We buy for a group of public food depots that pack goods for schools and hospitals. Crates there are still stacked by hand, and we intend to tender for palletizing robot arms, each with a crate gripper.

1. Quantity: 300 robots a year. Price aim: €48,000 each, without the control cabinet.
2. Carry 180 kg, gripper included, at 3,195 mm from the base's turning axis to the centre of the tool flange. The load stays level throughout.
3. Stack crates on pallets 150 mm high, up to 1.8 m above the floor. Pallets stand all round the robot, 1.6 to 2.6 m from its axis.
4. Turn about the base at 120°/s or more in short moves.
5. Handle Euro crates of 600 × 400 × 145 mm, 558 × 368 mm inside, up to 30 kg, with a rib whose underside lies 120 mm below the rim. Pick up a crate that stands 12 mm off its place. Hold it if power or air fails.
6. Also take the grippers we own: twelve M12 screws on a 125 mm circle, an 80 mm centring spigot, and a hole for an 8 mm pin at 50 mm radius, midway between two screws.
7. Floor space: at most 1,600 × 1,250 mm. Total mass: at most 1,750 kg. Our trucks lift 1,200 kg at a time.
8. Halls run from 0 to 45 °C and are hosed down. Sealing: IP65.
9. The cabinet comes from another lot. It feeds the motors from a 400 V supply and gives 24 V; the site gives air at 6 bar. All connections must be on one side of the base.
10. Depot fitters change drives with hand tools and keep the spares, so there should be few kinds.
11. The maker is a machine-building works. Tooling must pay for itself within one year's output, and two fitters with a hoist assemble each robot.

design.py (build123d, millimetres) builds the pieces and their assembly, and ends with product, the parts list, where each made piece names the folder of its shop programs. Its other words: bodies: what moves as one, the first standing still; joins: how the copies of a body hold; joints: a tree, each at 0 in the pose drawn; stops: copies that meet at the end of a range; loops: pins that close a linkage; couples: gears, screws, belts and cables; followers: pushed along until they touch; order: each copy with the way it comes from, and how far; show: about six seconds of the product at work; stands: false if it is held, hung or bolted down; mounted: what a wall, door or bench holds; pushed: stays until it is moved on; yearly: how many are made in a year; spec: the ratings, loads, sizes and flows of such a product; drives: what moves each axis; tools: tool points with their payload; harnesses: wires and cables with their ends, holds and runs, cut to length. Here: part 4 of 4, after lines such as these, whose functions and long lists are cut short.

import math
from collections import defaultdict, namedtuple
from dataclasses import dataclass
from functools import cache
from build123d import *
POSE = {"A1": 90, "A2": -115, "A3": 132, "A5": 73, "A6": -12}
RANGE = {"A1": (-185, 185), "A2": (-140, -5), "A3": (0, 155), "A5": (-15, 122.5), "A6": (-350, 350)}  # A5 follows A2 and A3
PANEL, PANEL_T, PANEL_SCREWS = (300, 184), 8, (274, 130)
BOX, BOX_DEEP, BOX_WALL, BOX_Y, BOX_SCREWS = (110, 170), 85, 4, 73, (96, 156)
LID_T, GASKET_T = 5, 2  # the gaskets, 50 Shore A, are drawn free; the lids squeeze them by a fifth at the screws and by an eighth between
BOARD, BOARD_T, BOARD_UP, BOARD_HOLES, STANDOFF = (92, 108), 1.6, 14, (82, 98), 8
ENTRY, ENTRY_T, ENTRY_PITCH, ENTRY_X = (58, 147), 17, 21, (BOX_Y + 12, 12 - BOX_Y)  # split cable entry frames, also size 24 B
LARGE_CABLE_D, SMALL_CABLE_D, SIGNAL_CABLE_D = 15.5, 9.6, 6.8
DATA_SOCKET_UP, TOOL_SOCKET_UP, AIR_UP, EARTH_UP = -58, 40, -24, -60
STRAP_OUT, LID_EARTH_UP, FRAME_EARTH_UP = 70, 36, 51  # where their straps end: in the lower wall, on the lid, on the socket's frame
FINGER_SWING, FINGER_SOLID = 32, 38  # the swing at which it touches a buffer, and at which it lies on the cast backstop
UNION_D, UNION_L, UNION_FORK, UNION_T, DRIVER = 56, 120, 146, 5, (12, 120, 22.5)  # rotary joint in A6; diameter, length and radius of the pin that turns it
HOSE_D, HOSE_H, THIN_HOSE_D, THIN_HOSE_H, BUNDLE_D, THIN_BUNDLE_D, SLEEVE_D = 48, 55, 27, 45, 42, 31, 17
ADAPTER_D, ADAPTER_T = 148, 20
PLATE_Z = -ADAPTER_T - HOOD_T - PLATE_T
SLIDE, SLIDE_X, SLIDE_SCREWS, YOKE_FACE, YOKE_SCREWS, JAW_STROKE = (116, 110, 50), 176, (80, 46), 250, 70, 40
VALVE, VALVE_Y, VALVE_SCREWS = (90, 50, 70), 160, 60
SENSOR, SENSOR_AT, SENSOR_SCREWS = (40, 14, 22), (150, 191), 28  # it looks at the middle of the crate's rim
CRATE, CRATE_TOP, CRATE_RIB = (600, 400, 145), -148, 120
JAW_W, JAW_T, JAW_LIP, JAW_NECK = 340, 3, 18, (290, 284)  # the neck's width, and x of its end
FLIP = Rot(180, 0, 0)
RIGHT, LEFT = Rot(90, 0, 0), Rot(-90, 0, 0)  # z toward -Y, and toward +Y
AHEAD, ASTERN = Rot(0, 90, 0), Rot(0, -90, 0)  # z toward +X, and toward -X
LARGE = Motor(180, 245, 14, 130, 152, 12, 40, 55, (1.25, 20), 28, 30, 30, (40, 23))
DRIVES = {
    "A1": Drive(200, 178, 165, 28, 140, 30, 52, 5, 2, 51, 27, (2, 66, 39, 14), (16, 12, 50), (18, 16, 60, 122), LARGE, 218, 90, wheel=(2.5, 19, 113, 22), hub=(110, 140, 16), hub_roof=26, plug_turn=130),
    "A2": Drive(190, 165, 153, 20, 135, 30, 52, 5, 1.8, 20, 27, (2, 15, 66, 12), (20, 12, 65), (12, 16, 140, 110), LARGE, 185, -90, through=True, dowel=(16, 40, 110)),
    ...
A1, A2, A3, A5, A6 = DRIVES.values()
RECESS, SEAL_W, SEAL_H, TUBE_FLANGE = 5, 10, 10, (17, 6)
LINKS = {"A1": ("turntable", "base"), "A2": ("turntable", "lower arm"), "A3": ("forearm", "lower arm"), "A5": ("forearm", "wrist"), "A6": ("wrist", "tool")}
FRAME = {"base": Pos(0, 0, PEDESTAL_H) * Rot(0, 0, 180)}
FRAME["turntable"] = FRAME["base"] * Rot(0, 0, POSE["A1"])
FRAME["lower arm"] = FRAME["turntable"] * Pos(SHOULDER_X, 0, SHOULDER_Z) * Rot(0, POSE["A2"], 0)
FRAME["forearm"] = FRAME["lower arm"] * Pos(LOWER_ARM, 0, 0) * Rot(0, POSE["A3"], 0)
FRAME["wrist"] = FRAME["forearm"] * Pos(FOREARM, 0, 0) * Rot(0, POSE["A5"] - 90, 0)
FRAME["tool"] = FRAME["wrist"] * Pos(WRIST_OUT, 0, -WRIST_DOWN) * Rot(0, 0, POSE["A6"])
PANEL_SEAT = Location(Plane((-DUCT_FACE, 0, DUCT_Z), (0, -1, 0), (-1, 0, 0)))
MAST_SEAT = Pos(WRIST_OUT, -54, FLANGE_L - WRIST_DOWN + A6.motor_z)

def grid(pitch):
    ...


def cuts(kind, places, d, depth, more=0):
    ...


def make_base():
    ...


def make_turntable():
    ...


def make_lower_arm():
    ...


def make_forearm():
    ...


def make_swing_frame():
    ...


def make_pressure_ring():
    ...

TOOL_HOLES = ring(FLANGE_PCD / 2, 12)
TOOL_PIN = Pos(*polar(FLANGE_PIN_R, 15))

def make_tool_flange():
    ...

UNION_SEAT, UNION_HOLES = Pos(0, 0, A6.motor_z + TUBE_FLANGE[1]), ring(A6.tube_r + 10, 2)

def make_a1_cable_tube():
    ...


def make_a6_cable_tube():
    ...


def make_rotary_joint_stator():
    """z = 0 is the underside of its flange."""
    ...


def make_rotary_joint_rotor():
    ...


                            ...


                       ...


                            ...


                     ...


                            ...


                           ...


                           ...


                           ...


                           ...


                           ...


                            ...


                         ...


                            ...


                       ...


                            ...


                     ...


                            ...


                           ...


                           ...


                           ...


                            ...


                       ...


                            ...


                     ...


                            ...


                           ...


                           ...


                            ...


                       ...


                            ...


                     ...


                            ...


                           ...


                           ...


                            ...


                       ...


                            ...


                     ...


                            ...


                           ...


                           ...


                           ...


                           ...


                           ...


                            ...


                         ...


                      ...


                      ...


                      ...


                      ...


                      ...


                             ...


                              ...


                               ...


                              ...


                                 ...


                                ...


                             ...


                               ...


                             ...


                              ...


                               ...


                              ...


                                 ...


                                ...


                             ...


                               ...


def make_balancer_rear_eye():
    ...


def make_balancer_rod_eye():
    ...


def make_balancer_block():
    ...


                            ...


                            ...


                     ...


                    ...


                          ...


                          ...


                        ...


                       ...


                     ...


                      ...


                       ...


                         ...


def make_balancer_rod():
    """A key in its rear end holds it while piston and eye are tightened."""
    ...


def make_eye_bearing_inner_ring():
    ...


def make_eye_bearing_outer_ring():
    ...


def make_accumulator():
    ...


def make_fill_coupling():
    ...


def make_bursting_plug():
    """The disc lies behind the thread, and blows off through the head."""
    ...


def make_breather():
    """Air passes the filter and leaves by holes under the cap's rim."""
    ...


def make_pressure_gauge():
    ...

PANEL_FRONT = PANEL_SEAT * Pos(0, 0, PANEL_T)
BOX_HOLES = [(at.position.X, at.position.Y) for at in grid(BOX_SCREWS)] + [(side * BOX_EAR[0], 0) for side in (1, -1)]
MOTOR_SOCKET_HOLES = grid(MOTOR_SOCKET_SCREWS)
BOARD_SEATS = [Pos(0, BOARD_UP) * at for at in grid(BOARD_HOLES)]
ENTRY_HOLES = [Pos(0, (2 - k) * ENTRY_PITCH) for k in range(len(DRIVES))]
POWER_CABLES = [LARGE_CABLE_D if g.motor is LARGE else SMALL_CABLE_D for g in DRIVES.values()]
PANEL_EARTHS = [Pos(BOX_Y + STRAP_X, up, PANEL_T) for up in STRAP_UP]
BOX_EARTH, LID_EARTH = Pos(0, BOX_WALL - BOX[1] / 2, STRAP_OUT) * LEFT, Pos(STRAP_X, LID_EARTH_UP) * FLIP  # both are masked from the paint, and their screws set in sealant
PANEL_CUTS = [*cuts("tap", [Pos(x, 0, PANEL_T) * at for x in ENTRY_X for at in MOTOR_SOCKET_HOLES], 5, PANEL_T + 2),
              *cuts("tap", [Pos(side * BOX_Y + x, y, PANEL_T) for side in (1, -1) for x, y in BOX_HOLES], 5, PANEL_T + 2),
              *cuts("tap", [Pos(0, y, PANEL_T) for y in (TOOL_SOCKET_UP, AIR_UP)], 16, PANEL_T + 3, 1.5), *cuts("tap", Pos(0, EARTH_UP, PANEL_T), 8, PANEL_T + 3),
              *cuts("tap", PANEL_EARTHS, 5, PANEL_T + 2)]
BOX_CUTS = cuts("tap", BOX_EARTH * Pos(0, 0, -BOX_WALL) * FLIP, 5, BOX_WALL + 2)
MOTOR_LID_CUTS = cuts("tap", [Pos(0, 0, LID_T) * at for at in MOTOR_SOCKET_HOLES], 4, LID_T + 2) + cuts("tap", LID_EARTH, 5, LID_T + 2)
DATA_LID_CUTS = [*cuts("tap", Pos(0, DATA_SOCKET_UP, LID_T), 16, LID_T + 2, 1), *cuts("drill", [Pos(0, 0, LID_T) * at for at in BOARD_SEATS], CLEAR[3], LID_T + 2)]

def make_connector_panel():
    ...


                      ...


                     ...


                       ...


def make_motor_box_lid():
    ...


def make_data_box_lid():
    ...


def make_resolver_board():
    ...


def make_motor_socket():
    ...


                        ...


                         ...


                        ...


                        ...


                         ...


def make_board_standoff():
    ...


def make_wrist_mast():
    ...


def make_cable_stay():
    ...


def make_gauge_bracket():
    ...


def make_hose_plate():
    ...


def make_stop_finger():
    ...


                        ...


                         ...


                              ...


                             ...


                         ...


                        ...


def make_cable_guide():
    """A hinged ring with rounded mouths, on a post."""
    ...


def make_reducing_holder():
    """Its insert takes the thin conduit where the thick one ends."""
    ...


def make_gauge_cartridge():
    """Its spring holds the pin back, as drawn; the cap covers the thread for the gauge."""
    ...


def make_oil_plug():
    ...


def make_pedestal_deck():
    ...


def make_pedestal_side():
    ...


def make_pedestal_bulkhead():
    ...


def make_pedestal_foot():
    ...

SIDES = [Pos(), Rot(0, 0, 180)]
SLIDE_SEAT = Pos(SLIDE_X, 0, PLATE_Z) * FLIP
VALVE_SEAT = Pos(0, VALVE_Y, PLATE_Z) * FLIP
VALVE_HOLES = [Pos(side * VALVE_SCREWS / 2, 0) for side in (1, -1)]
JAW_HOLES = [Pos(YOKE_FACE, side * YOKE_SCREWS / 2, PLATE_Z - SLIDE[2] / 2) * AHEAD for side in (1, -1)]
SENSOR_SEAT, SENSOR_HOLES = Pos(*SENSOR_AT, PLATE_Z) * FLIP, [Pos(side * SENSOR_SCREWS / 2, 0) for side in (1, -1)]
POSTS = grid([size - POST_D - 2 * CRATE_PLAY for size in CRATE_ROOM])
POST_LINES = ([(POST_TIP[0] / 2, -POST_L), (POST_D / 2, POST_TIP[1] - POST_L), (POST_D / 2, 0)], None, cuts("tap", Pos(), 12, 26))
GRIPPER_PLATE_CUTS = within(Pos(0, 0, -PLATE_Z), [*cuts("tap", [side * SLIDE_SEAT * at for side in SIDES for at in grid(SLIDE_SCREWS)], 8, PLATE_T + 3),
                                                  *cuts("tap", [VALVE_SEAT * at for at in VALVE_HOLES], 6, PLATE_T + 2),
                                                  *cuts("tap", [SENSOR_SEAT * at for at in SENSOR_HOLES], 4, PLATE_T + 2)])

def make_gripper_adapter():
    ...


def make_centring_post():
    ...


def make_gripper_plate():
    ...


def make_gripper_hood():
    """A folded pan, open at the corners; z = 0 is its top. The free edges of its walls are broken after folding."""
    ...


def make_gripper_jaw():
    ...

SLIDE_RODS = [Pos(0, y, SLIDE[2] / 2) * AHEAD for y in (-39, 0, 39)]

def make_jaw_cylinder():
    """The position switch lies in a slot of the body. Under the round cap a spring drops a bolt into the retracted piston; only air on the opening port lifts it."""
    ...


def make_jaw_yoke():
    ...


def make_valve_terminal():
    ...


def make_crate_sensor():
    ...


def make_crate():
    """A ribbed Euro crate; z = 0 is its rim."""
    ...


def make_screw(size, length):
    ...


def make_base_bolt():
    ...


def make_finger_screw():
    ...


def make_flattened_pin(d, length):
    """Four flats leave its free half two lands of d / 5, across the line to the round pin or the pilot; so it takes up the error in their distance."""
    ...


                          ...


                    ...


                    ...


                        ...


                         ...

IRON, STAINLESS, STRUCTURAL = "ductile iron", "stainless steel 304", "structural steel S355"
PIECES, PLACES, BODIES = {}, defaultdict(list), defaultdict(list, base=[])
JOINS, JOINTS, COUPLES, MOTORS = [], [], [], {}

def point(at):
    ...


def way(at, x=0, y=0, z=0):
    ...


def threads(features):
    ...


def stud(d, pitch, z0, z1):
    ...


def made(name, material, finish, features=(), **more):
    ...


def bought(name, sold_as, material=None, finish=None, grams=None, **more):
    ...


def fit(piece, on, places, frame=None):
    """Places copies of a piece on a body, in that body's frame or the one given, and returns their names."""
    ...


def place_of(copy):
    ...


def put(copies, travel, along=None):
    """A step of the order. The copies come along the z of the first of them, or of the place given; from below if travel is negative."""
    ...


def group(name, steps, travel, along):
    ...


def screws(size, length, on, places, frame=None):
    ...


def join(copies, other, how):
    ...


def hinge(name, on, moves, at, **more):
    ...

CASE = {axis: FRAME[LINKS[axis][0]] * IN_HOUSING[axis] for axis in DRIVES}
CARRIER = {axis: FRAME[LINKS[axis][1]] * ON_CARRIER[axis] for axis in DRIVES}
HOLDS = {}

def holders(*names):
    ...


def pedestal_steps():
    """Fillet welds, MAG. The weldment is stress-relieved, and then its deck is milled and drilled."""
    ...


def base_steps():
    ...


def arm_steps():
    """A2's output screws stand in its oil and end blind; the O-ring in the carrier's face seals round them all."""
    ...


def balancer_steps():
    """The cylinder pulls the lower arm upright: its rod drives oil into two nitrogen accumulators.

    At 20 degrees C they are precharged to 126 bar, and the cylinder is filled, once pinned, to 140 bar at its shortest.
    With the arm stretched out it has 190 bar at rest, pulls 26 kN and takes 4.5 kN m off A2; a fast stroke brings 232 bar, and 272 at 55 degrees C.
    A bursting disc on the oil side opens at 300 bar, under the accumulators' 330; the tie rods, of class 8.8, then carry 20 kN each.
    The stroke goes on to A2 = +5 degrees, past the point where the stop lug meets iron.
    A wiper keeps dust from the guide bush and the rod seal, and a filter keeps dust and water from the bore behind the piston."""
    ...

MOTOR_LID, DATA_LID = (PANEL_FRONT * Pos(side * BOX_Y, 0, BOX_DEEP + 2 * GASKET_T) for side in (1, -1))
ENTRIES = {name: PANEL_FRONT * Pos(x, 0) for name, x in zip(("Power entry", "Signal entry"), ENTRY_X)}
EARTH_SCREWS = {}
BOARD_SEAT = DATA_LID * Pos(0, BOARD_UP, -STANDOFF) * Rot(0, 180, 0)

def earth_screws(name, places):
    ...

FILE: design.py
def connector_steps():
    """The cable set is laid first, through the open duct. Its ends pass the panel's windows; the entry frames close round them from the front, and the boxes go over."""
    on, boxes, outside = "base", [PANEL_FRONT * Pos(side * BOX_Y, 0) for side in (1, -1)], Pos(0, 0, LID_T)
    gasket = made("Box gasket", "rubber NBR", "black rubber")
    socket = bought("Motor socket", "heavy-duty bulkhead connector, size 24 B, five 6-pole modules 690 V 40 A, frame with an earth terminal", "aluminium", "grey paint", 420)
    motor_lid = [{"put": fit(made("Motor box lid", "aluminium 5052-H32", "#e6e6e2 paint", MOTOR_LID_CUTS), on, MOTOR_LID)}, put(fit(socket, on, MOTOR_LID * outside), 20),
                 screws(4, 10, on, [MOTOR_LID * outside * Pos(0, 0, 5) * at for at in MOTOR_SOCKET_HOLES]), earth_screws("lid", MOTOR_LID * LID_EARTH)]
    standoff = bought("Board standoff", "hexagon standoff M3 x 8, tapped through", "brass", "brass", 1.3, threads=threads(cuts("tap", Pos(0, 0, STANDOFF), 3, STANDOFF)))
    sealing = bought("Sealing screw", "socket cap screw M3x8 with a sealing ring under its head", "stainless steel", "stainless steel", 0.8, threads=stud(3, 0.5, 0, -8))
    data_lid = [{"put": fit(made("Data box lid", "aluminium 5052-H32", "#e6e6e2 paint", DATA_LID_CUTS), on, DATA_LID)},
                put(fit(standoff, on, [DATA_LID * at * FLIP for at in BOARD_SEATS]), 10), put(fit(sealing, on, [DATA_LID * outside * at for at in BOARD_SEATS]), 10),
                put(fit(made("Resolver board", "FR4", "green"), on, BOARD_SEAT), 20), screws(3, 6, on, [BOARD_SEAT * Pos(0, 0, BOARD_T) * at for at in grid(BOARD_HOLES)]),
                put(fit(bought("Data socket", "M17 panel socket, 6 pins, M16x1", "brass", "nickel", 30, threads=stud(16, 1, 0, -10)), on, DATA_LID * outside * Pos(0, DATA_SOCKET_UP)), 15)]
    wall = [{"put": fit(made("Connector panel", STAINLESS, "stainless steel", PANEL_CUTS), on, PANEL_SEAT)},
            put(fit(bought("Tool socket", "M12 panel feed-through, 4 pins, M16x1.5", "brass", "nickel", 25, threads=stud(16, 1.5, 0, -10)), on, PANEL_FRONT * Pos(0, TOOL_SOCKET_UP)), 15),
            put(fit(bought("Air coupling", "bulkhead push-in coupling 6 mm, M16x1.5", "brass", "nickel", 30, threads=stud(16, 1.5, 0, -10)), on, PANEL_FRONT * Pos(0, AIR_UP)), 15)]
    steps = [*group("panel", wall, 40, FRAME[on] * PANEL_SEAT), screws(8, 20, on, [PANEL_FRONT * at for at in grid(PANEL_SCREWS)])]
    for name, seat in ENTRIES.items():
        steps += [put(fit(bought(name, "split EMC cable entry frame, size 24, IP65, metallised, with gasket and five screen grommets", "PA6", "grey plastic", 130), on, seat), 20),
                  screws(5, 25, on, [seat * Pos(0, 0, ENTRY_T) * at for at in MOTOR_SOCKET_HOLES])]
    motor_box, data_box = (fit(made(name, "aluminium 6063-T6", "#e6e6e2 paint", features), on, at * Pos(0, 0, GASKET_T))
                           for name, features, at in zip(("Motor box", "Data box"), (BOX_CUTS, ()), boxes))
    return [*steps, screws(8, 12, on, PANEL_FRONT * Pos(0, EARTH_UP)),  # takes the 16 mm2 bonding conductor
            earth_screws("panel", [PANEL_SEAT * at for at in PANEL_EARTHS]), put(fit(gasket, on, boxes), 20),
            *group("motor box", [{"put": motor_box}, earth_screws("wall", boxes[0] * Pos(0, 0, GASKET_T) * BOX_EARTH)], 20, FRAME[on] * PANEL_SEAT), put(data_box, 20),
            put(fit(gasket, on, [at * Pos(0, 0, GASKET_T + BOX_DEEP) for at in boxes]), 20),
            *group("motor lid", motor_lid, 40, FRAME[on] * MOTOR_LID), *group("data lid", data_lid, 40, FRAME[on] * DATA_LID),
            screws(5, 100, on, [lid * outside * Pos(*at) for lid in (MOTOR_LID, DATA_LID) for at in BOX_HOLES])]


def gripper_steps():
    """The jaws hook under the crate's rib and carry its weight; four posts in its corners centre it and take all side load, 550 N from a crate of 30 kg.

    The posts' cones catch a crate that stands 16 mm off, or 13 if it is 1 % small; the open lips pass 25 mm outside it.
    The jaws shut when the valves drop, and the end locks keep them shut without air. Switches report each jaw, the crate and the pressure."""
    on, tool, sold_as = "tool", FRAME["tool"], f"guided air cylinder 32 x {JAW_STROKE}, double-acting, 6 bar, with a 550 N end lock and a two-point position switch"
    valve = bought("Valve terminal", "IO-Link valve terminal, two 5/2 solenoid valves 24 V 1 W with spring return, inlet check valve, pressure switch, three M8 inputs",
                   "aluminium", "aluminium", 450)
    sensor = bought("Crate sensor", "photoelectric sensor 24 V with background suppression, 30 to 150 mm, with lead", "ABS", "black plastic", 25)
    frame = [{"put": fit(made("Gripper plate", "aluminium 6061-T6", "aluminium", GRIPPER_PLATE_CUTS), on, Pos(0, 0, PLATE_Z))},
             put(fit(valve, on, VALVE_SEAT), 20), screws(6, 75, on, [VALVE_SEAT * at * Pos(0, 0, VALVE[2] - 5) for at in VALVE_HOLES]),
             put(fit(sensor, on, SENSOR_SEAT), 20), screws(4, 30, on, [SENSOR_SEAT * at * Pos(0, 0, SENSOR[2]) for at in SENSOR_HOLES])]
    yoke = bought("Jaw yoke", sold_as, "steel", "steel", 750, threads=threads(cuts("tap", [SLIDE_SEAT.inverse() * at for at in JAW_HOLES], 8, 16)))
    for k, side in enumerate(SIDES, 1):
        jaw, seat = f"jaw {k}", side * SLIDE_SEAT
        frame += [put(fit(bought("Jaw cylinder", sold_as, "aluminium", "aluminium", 1100), on, seat) + fit(yoke, jaw, seat, tool), 20),
                  screws(8, 60, on, [seat * at * Pos(0, 0, SLIDE[2]) for at in grid(SLIDE_SCREWS)]),
                  put(fit(made("Gripper jaw", STAINLESS, "stainless steel"), jaw, side, tool), 20, tool * side * AHEAD),
                  screws(8, 16, jaw, [side * at * Pos(0, 0, JAW_T) for at in JAW_HOLES], tool)]
        JOINTS.append({"name": jaw, "type": "slide", "on": on, "moves": jaw, "at": point(tool * seat * SLIDE_RODS[1]), "axis": way(tool * side, x=1), "range": [0, JAW_STROKE]})
    return [put(join(fit(bought("Tool pin", "ISO2338 8x18"), on, TOOL_PIN * Pos(0, 0, -8)), "Tool flange-1", "press"), -20),
            put(fit(made("Gripper adapter", "aluminium 6061-T6", "aluminium"), on, Pos()), -20),
            put(fit(made("Gripper hood", STAINLESS, "stainless steel"), on, Pos(0, 0, -ADAPTER_T)), -20),
            *group("gripper", frame, -150, tool), screws(12, 50, on, [Pos(0, 0, PLATE_Z) * at * FLIP for at in TOOL_HOLES]),
            put(fit(made("Centring post", "aluminium 6061-T6", "aluminium", POST_LINES[2]), on, [Pos(0, 0, PLATE_Z) * at for at in POSTS]), -20),
            screws(12, 35, on, [Pos(0, 0, -ADAPTER_T) * at for at in POSTS])]


def rotary_joint_steps():
    """Air and signals cross A6 in a rotary joint that hangs in the cable tube, so nothing twists there. A pin in the tool flange turns its fork."""
    sold_as = f"rotary joint {UNION_D} x {UNION_FORK}, one air passage 6 mm 10 bar and four slip rings 2 A, IP65"
    parts = fit(bought("Rotary joint stator", sold_as, "aluminium", "aluminium", 520), "wrist", UNION_SEAT, CASE["A6"])
    parts += fit(bought("Rotary joint rotor", sold_as, "aluminium", "aluminium", 260), "tool", UNION_SEAT, CARRIER["A6"])
    return [*group("rotary joint", [{"put": parts}], 160, CASE["A6"]), screws(5, 10, "wrist", [UNION_SEAT * Pos(0, 0, UNION_T) * at for at in UNION_HOLES], CASE["A6"]),
            *holders("bore")]


def crate_step():
    crate = fit(bought("Crate", "Euro crate 600 x 400 x 145", "HDPE", "#2c3e42 plastic", 1500, prop=True), "tool", Pos(0, 0, CRATE_TOP))
    return {**put(crate, -160), "aside": {copy: way(FRAME["tool"] * side, x=JAW_STROKE) for k, side in enumerate(SIDES, 1) for copy in BODIES[f"jaw {k}"]}}


for axis, parent, child, turn in (("A1", "base", "turntable", Pos()), ("A2", "turntable", "lower arm", Pos()), ("A3", "lower arm", "forearm", Pos()),
                                  ("A5", "forearm", "wrist", FLIP), ("A6", "wrist", "tool", Pos())):
    hinge(axis, parent, child, CASE[axis] * Pos(0, 0, DRIVES[axis].length / 2) * turn, range=[end - POSE[axis] for end in RANGE[axis]])
ORDER = pedestal_steps() + base_steps() + arm_steps() + balancer_steps() + gripper_steps() + rotary_joint_steps()
BEFORE_CABLES = ORDER[-1]["put"][0]
ORDER += connector_steps() + [crate_step()]


# ---------------------------------------------------------------- wiring
# The control cabinet is left out. Its stop button cuts the five servo drivers and drops the brakes.
# Rail                 Source             Load                                    Way
# 3 x 400 V, 20 A      drivers 1 to 3     motors A1 to A3, 52 A peak              motor socket, 4 x 6 to each M40 plug
# 3 x 400 V, 7.5 A     drivers 4 and 5    motors A5 and A6, 20 A peak             motor socket, 4 x 1.5 to each M23 plug
# 24 V, 1 A a brake    brake outputs      five spring-applied brakes              2 x 1 in each motor cable
# 24 V, 0.3 A          control supply     resolver board, which makes 15, 3.3 V   data socket to J6, with the RS-422 pairs
# 7 V rms, 8 kHz       resolver board     five resolvers and five Pt1000          J1 to J5, 8 x 0.25 to each M23 plug
# 24 V, 0.2 A          IO-Link master     the gripper's valves and switches       tool socket, 4 x 0.34 beside the 6 bar air line, rotary joint
# A1's 185 degrees are spread over the 1,600 mm between the clamps in the base and on the horn, 116 degrees a metre: the greased set rises along the axis,
# turns freely in the guide ring, and goes on in a free loop behind it. The cables are rated for 180 degrees a metre.
# Each motor's earth core also earths the link that it is bolted to; the base has its own screw on the panel.
# Three straps, each on a screw of its own, join the motor box, its lid and the motor socket's frame to the panel.
# Jackets and screens end at the entry frames. In the boxes the cores go on in loops, long enough to wire and lift the lids.

RESOLVER_CORES = ("EXC_P", "SIN_P", "COS_P", "TEMP", "EXC_N", "SIN_N", "COS_N", "GND")
DATA_NETS = ("+24V", "TX_P", "RX_P", "GND", "TX_N", "RX_N")
CORE_COLOURS = ("white", "green", "grey", "blue", "brown", "yellow", "pink", "red")
MOTOR_CORES = (("U", 1, "black"), ("V", 2, "brown"), ("W", 6, "grey"), ("PE", 3, "green-yellow"), ("BRAKE_P", 4, "red"), ("BRAKE_N", 5, "blue"))
TOOL_NETS = ("TOOL_24V", "VALVE_24V", "TOOL_0V", "IO_LINK")
HOSE, THIN_HOSE, MODULE_PITCH = "conduit 36", "white conduit 20", 20
MARKED = "labelled, and cut to its own length"

# Free lengths of each axis's power and resolver cable: from the entry frame to the first clamp, and from the last holder to the motor
TAILS = {"A1": (260, 255, 620, 520), "A2": (255, 250, 705, 725), "A3": (252, 245, 745, 800), "A5": (255, 245, 274, 288), "A6": (262, 255, 420, 320)}
JACKET_END, IN_BOX = 14, (120, 120)  # past the middle of an entry frame; the loose cores in the motor box and in the data box
# The holder at which each motor's cables leave the set, and the ways of its power and resolver cable
BRANCHES = {"A1": ("horn", [(-325, 330, 720), (-210, 450, 660)], [(-315, 280, 745), (-200, 390, 705)]),
            "A2": ("horn", [(-250, 255, 755), (-30, 190, 785)], [(-250, 265, 770), (-30, 225, 785)]),
            "A3": ("motor 1", [(590, -120, -70), (560, 0, -110), (330, 170, -120)], [(580, -120, -70), (540, 20, -108), (330, 220, -115)]),
            "A5": ("motor 3", [], []),
            "A6": ("crown", [(400, -30, 275), (445, -40, 195), (390, -10, 138)], [(375, -15, 275), (410, -20, 210), (375, 5, 175)])}


def resolver_net(axis, core):
    return core if core in ("EXC_P", "EXC_N", "GND") else f"{axis}_{core}"


def led(link, *points):
    return [point(FRAME[link] * Pos(*p)) for p in points]


def end(copy, by, at, **more):
    return {"on": copy, "by": by, "at": point(at), "out": way(at, z=1), "row": way(at, x=1), **more}


def air_line(start, finish):
    return {"kind": "PU hose 6x4", "d": 6, "from": start, "to": finish}


def tool_cable(start, finish):
    return {"kind": "4x0.34 torsion robot cable, 180 deg/m", "d": 5.2, "from": start, "to": finish,
            "cores": [[net, str(pin), str(pin), colour, 0.2] for pin, (net, colour) in enumerate(zip(TOOL_NETS, ("brown", "white", "blue", "black")), 1)]}


def cable_set():
    """Up through A1 and under the horn, where the conduits begin; the motor hose runs on inside the lower arm, the tool hose outside it."""
    panel_back, stator = FRAME["base"] * PANEL_FRONT * Pos(0, 0, -10), FRAME["wrist"] * MAST_SEAT * Pos(0, THIN_HOSE_H, TUBE_FLANGE[1] + UNION_T)
    ends = {"tool socket": end("Tool socket-1", "M12 4", panel_back * Pos(0, TOOL_SOCKET_UP) * FLIP),
            "air inlet": end("Air coupling-1", "fitting", panel_back * Pos(0, AIR_UP) * FLIP),
            "joint plug": end("Rotary joint stator-1", "M12 4", stator * Pos(-8, 0)),
            "joint air": end("Rotary joint stator-1", "fitting", stator * Pos(14, 0))}
    cables, wires = [air_line("air inlet", "joint air"), tool_cable("tool socket", "joint plug")], []
    braided = [["base", 1600, *led("base", (-45, 0, 150), (0, 0, 280), (0, 0, 450)),
                *led("turntable", (0, 0, 800), (-15, -20, 930), (-130, -70, 1000), (-265, -90, 900), (-320, -10, 770)), "horn"],
               ["horn", 685, *led("turntable", (-328, 255, 680), (-318, 285, 545), (-308, 180, 405)), "rear"],
               ["rear", 352, *led("turntable", (-270, -180, 373)), "motor out"], ["rear", 388, *led("turntable", (-310, -190, 373)), "tool out"], ["motor 1", 190, "motor 2"]]
    hoses = [["motor out", 760, *led("turntable", (60, -400, 385), (290, -385, 450)), "arch", 2030,
              *led("lower arm", (100, -365, -40), (300, -320, -10), (650, -298, 20), (1060, -258, 35), (1230, -215, 48), (1350, -215, 10)),
              *led("forearm", (70, -215, 60), (190, -190, 70), (340, -165, 30)), "motor 1"], ["motor 2", 182, "motor 3"],
             ["tool out", 1010, *led("turntable", (20, -490, 400), (240, -490, 560), (285, -483, 760)), "arm low", 848, "arm high", 1030,
              *led("lower arm", (1220, -410, 60), (1320, -440, 45)), *led("forearm", (90, -410, 0), (350, -270, 35)), "tool 1", 352, "tool 2"]]
    runs = [["tool socket", 230, "base"], ["air inlet", 262, "base"], *[{"via": via, "cover": "braid"} for via in braided], *[{"via": via, "cover": HOSE} for via in hoses],
            {"via": ["motor 3", 800, *led("forearm", (990, -135, -30), (1100, -110, 110)), *led("wrist", (80, -50, 195)), "crown"], "cover": "white sleeve"},
            {"via": ["tool 2", 810, *led("forearm", (1100, -135, 40)), *led("wrist", (30, -80, 160), (150, -70, 260), (260, -50, 270)), "bore"], "cover": THIN_HOSE},
            ["bore", 56, "joint plug"], ["bore", 100, "joint air"]]
    for k, (axis, g) in enumerate(DRIVES.items()):
        (holder, *ways), (mm2, amps) = BRANCHES[axis], (6, 20) if g.motor is LARGE else (1.5, 7.5)
        module, board, *plugs = (f"{axis} {name}" for name in ("module", "board", "power", "resolver"))
        ends[module] = end("Motor socket-1", "spring", FRAME["base"] * MOTOR_LID * Pos(0, (2 - k) * MODULE_PITCH, LID_T - 12) * FLIP, pitch=5)
        ends[board] = {"board": "Resolver board-1", "ref": f"J{k + 1}", "keyed": MARKED}
        for start, (frame, seat), inside, behind in zip((module, board), ENTRIES.items(), IN_BOX, TAILS[axis]):
            at = FRAME["base"] * seat * ENTRY_HOLES[k] * Pos(0, 0, ENTRY_T / 2)
            HOLDS[f"{start} entry"] = {"by": f"{frame}-1", "at": point(at), "along": way(at, z=1), "after": f"{frame}-1"}
            ends[f"{start} jacket"] = {"by": "strip", "at": point(at * Pos(0, 0, JACKET_END)), "along": way(at, z=1)}
            runs.append([start, inside, f"{start} jacket", JACKET_END, f"{start} entry", behind, "base"])
        for plug, size, pins, mouth, length, points in zip(plugs, g.motor.plugs, (6, 12), g.motor.sockets, TAILS[axis][2:], ways):
            ends[plug] = end(MOTORS[axis][0], f"M{size} {pins}", CASE[axis] * g.motor_seat * mouth, keyed=MARKED)
            via = [holder, length, *led(LINKS[axis][0], *points), plug]
            runs.append({"via": via, "cover": "white sleeve"} if axis == "A6" else via)
        power = [(net if net == "PE" else f"{axis}_{net}", pin, colour, *((1, 1) if "BRAKE" in net else (mm2, amps * (net != "PE")))) for net, pin, colour in MOTOR_CORES]
        signal = [(resolver_net(axis, core), pin, colour, 0.25, 0.05) for pin, (core, colour) in enumerate(zip(RESOLVER_CORES, CORE_COLOURS), 1)]
        for kind, d, start, plug, cores in ((f"4x{mm2} screened torsion robot cable 600 V, 180 deg/m, with a brake pair", POWER_CABLES[k], module, plugs[0], power),
                                            ("8x0.25 screened twisted-pair torsion robot cable, 180 deg/m", SIGNAL_CABLE_D, board, plugs[1], signal)):
            cables.append({"kind": kind, "d": d, "from": f"{start} jacket", "to": plug,
                           "cores": [[net, str(pin), str(pin), f"{colour} {size} mm2", load] for net, pin, colour, size, load in cores]})
            wires += [[net, f"{start}.{pin}", f"{start} jacket.{pin}", f"{size} mm2 flex {colour}", load] for net, pin, colour, size, load in cores]
    return {"name": "Cable set", "after": BEFORE_CABLES, "ends": ends, "holds": HOLDS, "runs": runs, "cables": cables, "wires": wires}


def ring_lug(screw, out):
    return end(screw, "ring M5", place_of(screw) * out, row=way(place_of(screw), z=1))


def earth_straps():
    frame = end("Motor socket-1", "ferrule", FRAME["base"] * MOTOR_LID * Pos(-10, FRAME_EARTH_UP, LID_T - 12) * FLIP)
    straps = [("Earth strap", LEFT, "wall", ring_lug(*EARTH_SCREWS["wall"], ASTERN), 115), ("Lid earth strap", LEFT, "lid", ring_lug(*EARTH_SCREWS["lid"], LEFT), 170),
              ("Socket earth strap", RIGHT, "frame", frame, 160)]
    return [{"name": name, "after": "@motor box", "ends": {"panel": ring_lug(screw, out), part: far_end},
             "runs": [["panel", length, part]], "wires": [["PE", "panel.1", f"{part}.1", "6 mm2 flex green-yellow"]]}
            for screw, (name, out, part, far_end, length) in zip(EARTH_SCREWS["panel"], straps)]


def tool_lead(name, line, by, x, length):
    """From the rotary joint's rotor down through the flange to the valve terminal; it turns with the gripper."""
    rotor, valve = CARRIER["A6"] * UNION_SEAT * Pos(x / 2, 0, -UNION_FORK) * FLIP, VALVE_FACE * Pos(x, -55)
    return {"name": name, "after": "Rotary joint rotor-1",
            "ends": {"rotor": end("Rotary joint rotor-1", by[0], rotor), "valve": end("Valve terminal-1", by[1], valve, after="@rotary joint")},
            "runs": [["rotor", length, *led("tool", (x / 2, 0, -20)), "valve"]], "cables": [line("rotor", "valve")]}


def switch_lead(name, copy, at, socket, length):
    return {"name": name, "after": "@gripper", "ends": {"switch": end(copy, "lead", place_of(copy) * at), "valve": end("Valve terminal-1", "M8 4", socket, keyed=MARKED)},
            "runs": [["switch", length, "valve"]], "cables": [{"kind": "4x0.14 sensor cable", "d": 3, "from": "switch", "to": "valve", "amps": 0.03}]}


def data_lead():
    socket = FRAME["base"] * DATA_LID * Pos(0, DATA_SOCKET_UP, LID_T - 10) * FLIP
    return {"name": "Data lead", "after": "Data socket-1",
            "ends": {"socket": end("Data socket-1", "solder", socket, pitch=2), "board": {"board": "Resolver board-1", "ref": "J6"}},
            "runs": [{"via": ["socket", 55, "board"], "cover": "twisted"}],
            "wires": [[net, f"socket.{pin}", f"board.{pin}", f"AWG24 {colour}", 0.3]
                      for pin, (net, colour) in enumerate(zip(DATA_NETS, ("red", "white", "green", "blue", "brown", "yellow")), 1)]}


def jaw_hose(k, job, port, length):
    """From the valve terminal's end face to a port in the side of a jaw's cylinder."""
    side, under = (1, -1)[k - 1], FRAME["tool"] * Pos(0, 0, PLATE_Z - SLIDE[2] / 2)
    return {"name": f"Jaw {k} {job}", "after": "@gripper",
            "ends": {"valve": end("Valve terminal-1", "fitting", under * Pos(side * VALVE[0] / 2, VALVE_Y + port) * Rot(0, side * 90, 0)),
                     "cylinder": end(f"Jaw cylinder-{k}", "fitting", under * Pos(side * (SLIDE_X + port), SLIDE[1] / 2) * LEFT)},
            "runs": [["valve", length, "cylinder"]], "cables": [air_line("valve", "cylinder")]}


VALVE_FACE = FRAME["tool"] * VALVE_SEAT * Pos(0, VALVE[1] / 2) * LEFT
HARNESSES = [cable_set(), *earth_straps(), data_lead(), tool_lead("Tool lead", tool_cable, ("lead", "M12 4"), -12, 270), tool_lead("Tool air", air_line, ("fitting", "fitting"), 12, 310),
             *[jaw_hose(k, *hose) for k in (1, 2) for hose in (("open", -12, 172), ("shut", 12, 212))],
             *[switch_lead(f"Jaw {k} switch", f"Jaw cylinder-{k}", Pos(-SLIDE[0] / 2, -side * 24, 42) * ASTERN, VALVE_FACE * Pos(side * 32, -28), 140) for k, side in ((1, 1), (2, -1))],
             switch_lead("Crate switch", "Crate sensor-1", Pos(-SENSOR[0] / 2, 0, 8) * ASTERN, FRAME["tool"] * VALVE_SEAT * Pos(VALVE[0] / 2, -16, 8) * AHEAD, 59)]


def copies(name, piece):
    return [at * piece for at in PLACES[name]]


if __name__ == "__main__":
    assembly = Compound(children=[
        *copies("Pedestal deck", make_pedestal_deck()),  # Pedestal deck
        *copies("Pedestal side", make_pedestal_side()),  # Pedestal side
        *copies("Pedestal bulkhead", make_pedestal_bulkhead()),  # Pedestal bulkhead
        *copies("Pedestal foot", make_pedestal_foot()),  # Pedestal foot
        *copies("Base pin", make_pin(20, 40)),  # Base pin
        *copies("Flattened pin", make_flattened_pin(20, 40)),  # Flattened pin
        *copies("Stop finger", make_stop_finger()),  # Stop finger
        *copies("Finger screw", make_finger_screw()),  # Finger screw
        *copies("Base", make_base()),  # Base
        *copies("A1 tube seal", make_a1_tube_seal()),  # A1 tube seal
        *copies("A1 sump O-ring", make_a1_sump_o_ring()),  # A1 sump O-ring
        *copies("Oil plug", make_oil_plug()),  # Oil plug
        *copies("Bundle clamp", make_bundle_clamp()),  # Bundle clamp
        *copies("Stop buffer", make_stop_buffer()),  # Stop buffer
        *copies("Gauge cartridge", make_gauge_cartridge()),  # Gauge cartridge
        *copies("Gauge bracket", make_gauge_bracket()),  # Gauge bracket
        *copies("Turntable", make_turntable()),  # Turntable
        *copies("Hose plate", make_hose_plate()),  # Hose plate
        *copies("Hose holder", make_hose_holder()),  # Hose holder
        *copies("Thin bundle clamp", make_thin_bundle_clamp()),  # Thin bundle clamp
        *copies("Reducing holder", make_reducing_holder()),  # Reducing holder
        *copies("Cable stay", make_cable_stay()),  # Cable stay
        *copies("Cable guide", make_cable_guide()),  # Cable guide
        *copies("A1 reducer case", make_a1_reducer_case()),  # A1 reducer case
        *copies("A1 carrier", make_a1_carrier()),  # A1 carrier
        *copies("A1 main bearing", make_a1_main_bearing()),  # A1 main bearing
        *copies("A1 output seal", make_a1_output_seal()),  # A1 output seal
        *copies("A1 crank", make_a1_crank()),  # A1 crank
        *copies("A1 cycloid disc", make_a1_cycloid_disc()),  # A1 cycloid disc
        *copies("A1 centre gear", make_a1_centre_gear()),  # A1 centre gear
        *copies("A1 gear bearing", make_a1_gear_bearing()),  # A1 gear bearing
        *copies("A1 case O-ring", make_a1_case_o_ring()),  # A1 case O-ring
        *copies("Base washer", make_base_washer()),  # Base washer
        *copies("Base bolt", make_base_bolt()),  # Base bolt
        *copies("A1 cable tube", make_a1_cable_tube()),  # A1 cable tube
        *copies("A1 tube O-ring", make_a1_tube_o_ring()),  # A1 tube O-ring
        *copies("Large motor case", make_large_motor_case()),  # Large motor case
        *copies("Large motor stator", make_large_motor_stator()),  # Large motor stator
        *copies("Large motor rotor", make_large_motor_rotor()),  # Large motor rotor

        *copies("Large motor brake", make_large_motor_brake()),  # Large motor brake
        *copies("Large motor resolver", make_large_motor_resolver()),  # Large motor resolver
        *copies("Large motor bearing", make_large_motor_bearing()),  # Large motor bearing
        *copies("Large motor seal", make_large_motor_seal()),  # Large motor seal
        *copies("A1 pinion", make_a1_pinion()),  # A1 pinion
        *copies("Large motor O-ring", make_large_motor_o_ring()),  # Large motor O-ring
        *copies("Lower arm", make_lower_arm()),  # Lower arm
        *copies("A2 reducer case", make_a2_reducer_case()),  # A2 reducer case
        *copies("A2 carrier", make_a2_carrier()),  # A2 carrier
        *copies("A2 main bearing", make_a2_main_bearing()),  # A2 main bearing
        *copies("A2 output seal", make_a2_output_seal()),  # A2 output seal
        *copies("A2 crank", make_a2_crank()),  # A2 crank
        *copies("A2 cycloid disc", make_a2_cycloid_disc()),  # A2 cycloid disc
        *copies("A2 case O-ring", make_a2_case_o_ring()),  # A2 case O-ring
        *copies("A2 face O-ring", make_a2_face_o_ring()),  # A2 face O-ring
        *copies("A2 dowel", make_flattened_pin(*A2.dowel[:2])),  # A2 dowel
        *copies("A3 dowel", make_flattened_pin(*A3.dowel[:2])),  # A3 dowel
        *copies("Forearm", make_forearm()),  # Forearm
        *copies("A3 reducer case", make_a3_reducer_case()),  # A3 reducer case
        *copies("A3 carrier", make_a3_carrier()),  # A3 carrier
        *copies("A3 main bearing", make_a3_main_bearing()),  # A3 main bearing
        *copies("A3 output seal", make_a3_output_seal()),  # A3 output seal
        *copies("A3 crank", make_a3_crank()),  # A3 crank
        *copies("A3 cycloid disc", make_a3_cycloid_disc()),  # A3 cycloid disc
        *copies("A3 case O-ring", make_a3_case_o_ring()),  # A3 case O-ring
        *copies("A5 reducer case", make_a5_reducer_case()),  # A5 reducer case
        *copies("A5 carrier", make_a5_carrier()),  # A5 carrier
        *copies("A5 main bearing", make_a5_main_bearing()),  # A5 main bearing
        *copies("A5 output seal", make_a5_output_seal()),  # A5 output seal
        *copies("A5 crank", make_a5_crank()),  # A5 crank
        *copies("A5 cycloid disc", make_a5_cycloid_disc()),  # A5 cycloid disc
        *copies("A5 case O-ring", make_a5_case_o_ring()),  # A5 case O-ring
        *copies("Tool flange", make_tool_flange()),  # Tool flange
        *copies("A6 tube seal", make_a6_tube_seal()),  # A6 tube seal
        *copies("A6 sump O-ring", make_a6_sump_o_ring()),  # A6 sump O-ring
        *copies("Swing frame", make_swing_frame()),  # Swing frame
        *copies("A5 dowel", make_flattened_pin(*A5.dowel[:2])),  # A5 dowel
        *copies("Pressure ring", make_pressure_ring()),  # Pressure ring
        *copies("A6 reducer case", make_a6_reducer_case()),  # A6 reducer case
        *copies("A6 carrier", make_a6_carrier()),  # A6 carrier
        *copies("A6 main bearing", make_a6_main_bearing()),  # A6 main bearing
        *copies("A6 output seal", make_a6_output_seal()),  # A6 output seal
        *copies("A6 crank", make_a6_crank()),  # A6 crank
        *copies("A6 cycloid disc", make_a6_cycloid_disc()),  # A6 cycloid disc
        *copies("A6 centre gear", make_a6_centre_gear()),  # A6 centre gear
        *copies("A6 gear bearing", make_a6_gear_bearing()),  # A6 gear bearing
        *copies("A6 case O-ring", make_a6_case_o_ring()),  # A6 case O-ring
        *copies("A6 cable tube", make_a6_cable_tube()),  # A6 cable tube
        *copies("A6 tube O-ring", make_a6_tube_o_ring()),  # A6 tube O-ring
        *copies("Wrist mast", make_wrist_mast()),  # Wrist mast
        *copies("Thin hose holder", make_thin_hose_holder()),  # Thin hose holder
        *copies("Sleeve clamp", make_sleeve_clamp()),  # Sleeve clamp
        *copies("A2 pinion", make_a2_pinion()),  # A2 pinion
        *copies("A3 pinion", make_a3_pinion()),  # A3 pinion
        *copies("Small motor case", make_small_motor_case()),  # Small motor case
        *copies("Small motor stator", make_small_motor_stator()),  # Small motor stator
        *copies("Small motor rotor", make_small_motor_rotor()),  # Small motor rotor
        *copies("Small motor brake", make_small_motor_brake()),  # Small motor brake
        *copies("Small motor resolver", make_small_motor_resolver()),  # Small motor resolver
        *copies("Small motor bearing", make_small_motor_bearing()),  # Small motor bearing
        *copies("Small motor seal", make_small_motor_seal()),  # Small motor seal
        *copies("A5 pinion", make_a5_pinion()),  # A5 pinion
        *copies("Small motor O-ring", make_small_motor_o_ring()),  # Small motor O-ring
        *copies("White motor case", make_small_motor_case()),  # White motor case
        *copies("A6 pinion", make_a6_pinion()),  # A6 pinion
        *copies("Balancer rod", make_balancer_rod()),  # Balancer rod
        *copies("Balancer piston", make_balancer_piston()),  # Balancer piston
        *copies("Piston O-ring", make_piston_o_ring()),  # Piston O-ring
        *copies("Piston seal", make_piston_seal()),  # Piston seal
        *copies("Balancer barrel", make_balancer_barrel()),  # Balancer barrel
        *copies("Barrel O-ring", make_barrel_o_ring()),  # Barrel O-ring
        *copies("Balancer rear eye", make_balancer_rear_eye()),  # Balancer rear eye
        *copies("Eye bearing outer ring", make_eye_bearing_outer_ring()),  # Eye bearing outer ring
        *copies("Eye bearing inner ring", make_eye_bearing_inner_ring()),  # Eye bearing inner ring
        *copies("Balancer rod eye", make_balancer_rod_eye()),  # Balancer rod eye
        *copies("Rod seal", make_rod_seal()),  # Rod seal
        *copies("Rod wiper", make_rod_wiper()),  # Rod wiper
        *copies("Rod O-ring", make_rod_o_ring()),  # Rod O-ring
        *copies("Guide bush", make_guide_bush()),  # Guide bush
        *copies("Balancer block", make_balancer_block()),  # Balancer block
        *copies("Tie rod", make_tie_rod()),  # Tie rod
        *copies("Tie nut", make_tie_nut()),  # Tie nut
        *copies("Accumulator", make_accumulator()),  # Accumulator
        *copies("Pressure gauge", make_pressure_gauge()),  # Pressure gauge
        *copies("Fill coupling", make_fill_coupling()),  # Fill coupling
        *copies("Hydraulic plug", make_oil_plug()),  # Hydraulic plug
        *copies("Bursting plug", make_bursting_plug()),  # Bursting plug
        *copies("Breather", make_breather()),  # Breather
        *copies("Pivot spacer", make_pivot_spacer()),  # Pivot spacer
        *copies("Rear pin", make_rear_pin()),  # Rear pin
        *copies("Eye pin", make_eye_pin()),  # Eye pin
        *copies("Motor box lid", make_motor_box_lid()),  # Motor box lid
        *copies("Motor socket", make_motor_socket()),  # Motor socket
        *copies("Data box lid", make_data_box_lid()),  # Data box lid
        *copies("Board standoff", make_board_standoff()),  # Board standoff
        *copies("Sealing screw", make_sealing_screw()),  # Sealing screw
        *copies("Resolver board", make_resolver_board()),  # Resolver board
        *copies("Data socket", make_data_socket()),  # Data socket
        *copies("Connector panel", make_connector_panel()),  # Connector panel
        *copies("Power entry", make_power_entry()),  # Power entry
        *copies("Signal entry", make_signal_entry()),  # Signal entry
        *copies("Tool socket", make_tool_socket()),  # Tool socket
        *copies("Air coupling", make_air_coupling()),  # Air coupling
        *copies("Box gasket", make_box_gasket()),  # Box gasket
        *copies("Motor box", make_motor_box()),  # Motor box
        *copies("Data box", make_data_box()),  # Data box
        *copies("Gripper plate", make_gripper_plate()),  # Gripper plate
        *copies("Valve terminal", make_valve_terminal()),  # Valve terminal
        *copies("Jaw cylinder", make_jaw_cylinder()),  # Jaw cylinder
        *copies("Jaw yoke", make_jaw_yoke()),  # Jaw yoke
        *copies("Gripper jaw", make_gripper_jaw()),  # Gripper jaw
        *copies("Crate", make_crate()),  # Crate
        *copies("Tool pin", make_pin(8, 18)),  # Tool pin
        *copies("Gripper adapter", make_gripper_adapter()),  # Gripper adapter
        *copies("Gripper hood", make_gripper_hood()),  # Gripper hood
        *copies("Centring post", make_centring_post()),  # Centring post
        *copies("Crate sensor", make_crate_sensor()),  # Crate sensor
        *copies("Rotary joint stator", make_rotary_joint_stator()),  # Rotary joint stator
        *copies("Rotary joint rotor", make_rotary_joint_rotor()),  # Rotary joint rotor
        *copies("Driver pin", make_pin(*DRIVER[:2])),  # Driver pin
        *copies("Screw M3x6", make_screw(3, 6)),  # Screw M3x6
        *copies("Screw M4x10", make_screw(4, 10)),  # Screw M4x10
        *copies("Screw M4x30", make_screw(4, 30)),  # Screw M4x30
        *copies("Screw M5x8", make_screw(5, 8)),  # Screw M5x8
        *copies("Screw M5x10", make_screw(5, 10)),  # Screw M5x10
        *copies("Screw M5x25", make_screw(5, 25)),  # Screw M5x25
        *copies("Screw M5x100", make_screw(5, 100)),  # Screw M5x100
        *copies("Screw M6x16", make_screw(6, 16)),  # Screw M6x16
        *copies("Screw M6x20", make_screw(6, 20)),  # Screw M6x20
        *copies("Screw M6x75", make_screw(6, 75)),  # Screw M6x75
        *copies("Screw M6x90", make_screw(6, 90)),  # Screw M6x90
        *copies("Screw M6x100", make_screw(6, 100)),  # Screw M6x100
        *copies("Screw M6x110", make_screw(6, 110)),  # Screw M6x110
        *copies("Screw M8x12", make_screw(8, 12)),  # Screw M8x12
        *copies("Screw M8x16", make_screw(8, 16)),  # Screw M8x16
        *copies("Screw M8x20", make_screw(8, 20)),  # Screw M8x20
        *copies("Screw M8x25", make_screw(8, 25)),  # Screw M8x25
        *copies("Screw M8x30", make_screw(8, 30)),  # Screw M8x30
        *copies("Screw M8x40", make_screw(8, 40)),  # Screw M8x40
        *copies("Screw M8x60", make_screw(8, 60)),  # Screw M8x60
        *copies("Screw M10x25", make_screw(10, 25)),  # Screw M10x25
        *copies("Screw M10x45", make_screw(10, 45)),  # Screw M10x45
        *copies("Screw M10x50", make_screw(10, 50)),  # Screw M10x50
        *copies("Screw M12x30", make_screw(12, 30)),  # Screw M12x30
        *copies("Screw M12x35", make_screw(12, 35)),  # Screw M12x35
        *copies("Screw M12x45", make_screw(12, 45)),  # Screw M12x45
        *copies("Screw M12x50", make_screw(12, 50)),  # Screw M12x50
        *copies("Screw M12x65", make_screw(12, 65)),  # Screw M12x65
        *copies("Screw M16x60", make_screw(16, 60)),  # Screw M16x60
        *copies("Screw M16x140", make_screw(16, 140)),  # Screw M16x140
        *copies("Screw M16x160", make_screw(16, 160)),  # Screw M16x160
    ])


def move(seconds, **targets):
    if "A2" in targets:
        targets["A5"] = 90 - targets["A2"] - targets["A3"]
    return {"move": {axis: angle - POSE[axis] for axis, angle in targets.items()}, "seconds": seconds}


# Rated torques: 30 or 8.5 N m x ratio x 0.8 at most, and no more than a reducer of that size bears; the motors give 2.5 times that for seconds.
# Lifting the full payload at top speed asks 23 N m and 10 kW of a large motor, within its driver's 13.9 kVA: a short-time load, under a second a cycle.
# Of the 9.5 kN m that arm and payload ask of A2 with the flange level, the balancer leaves 5.0 kN m to the drive at 20 degrees C, and under 5.5 at 0.
RATINGS = {"A1": (4000, 10000, 137), "A2": (5500, 14000, 111), "A3": (4500, 11000, 119), "A5": (950, 2400, 225), "A6": (480, 1200, 321)}

product = {
    "name": "Five-axis palletizing robot, 180 kg, 3195 mm",
    "yearly": 300,
    "pieces": PIECES,
    "bodies": dict(BODIES),
    "joins": JOINS,
    "joints": JOINTS,
    "loops": [{"between": ["balancer rod", "lower arm"], "at": point(FRAME["balancer rod"]), "axis": way(FRAME["balancer rod"], y=1)}],
    "couples": COUPLES,
    "stops": [{"joint": "A1 stop", "at": side * FINGER_SWING, "between": ["Stop finger-1", f"Stop buffer-{k}"]} for k, side in ((1, 1), (2, -1))],
    "followers": [{"joint": "A1 stop", "between": ["Stop finger-1", "Turntable-1"], "pushed": True}],
    "drives": [*[{"joint": axis, "by": MOTORS[axis][1:3], "rated": rated, "peak": peak, "speed": speed, "brake": True} for axis, (rated, peak, speed) in RATINGS.items()],
               *[{"joint": f"jaw {k}", "by": [f"Jaw cylinder-{k}", f"Jaw yoke-{k}"], "rated": 300, "peak": 360, "speed": 200} for k in (1, 2)]],
    "tools": [{"on": "Tool flange-1", "at": point(FRAME["tool"]), "payload_kg": 180}],
    "harnesses": HARNESSES,
    "order": ORDER,
    "show": [move(1, A2=-70, A3=95), move(2, A1=-100, A6=78), move(1.2, A2=-31, A3=105),
             *[{"move": {"jaw 1": gap, "jaw 2": gap}, "seconds": 0.3} for gap in (JAW_STROKE, 0)], move(1, A2=-85, A3=110), move(2, A1=90, A2=-115, A3=132, A6=-12)],
    "stands": False,
    "mounted": ["Pedestal foot-1", "Pedestal foot-2"],
    # Mass: the robot's 1,020 kg, the pedestal's 545 kg, and an estimate of 27 kg for gripper and crate
    "spec": {"grams": 1592000, "volts": 400, "ip": 65, "mates": [["Tool flange-1", "PCD 125"]], "loads": [{"in": "Balancer barrel-1", "bar": 272}]},
}
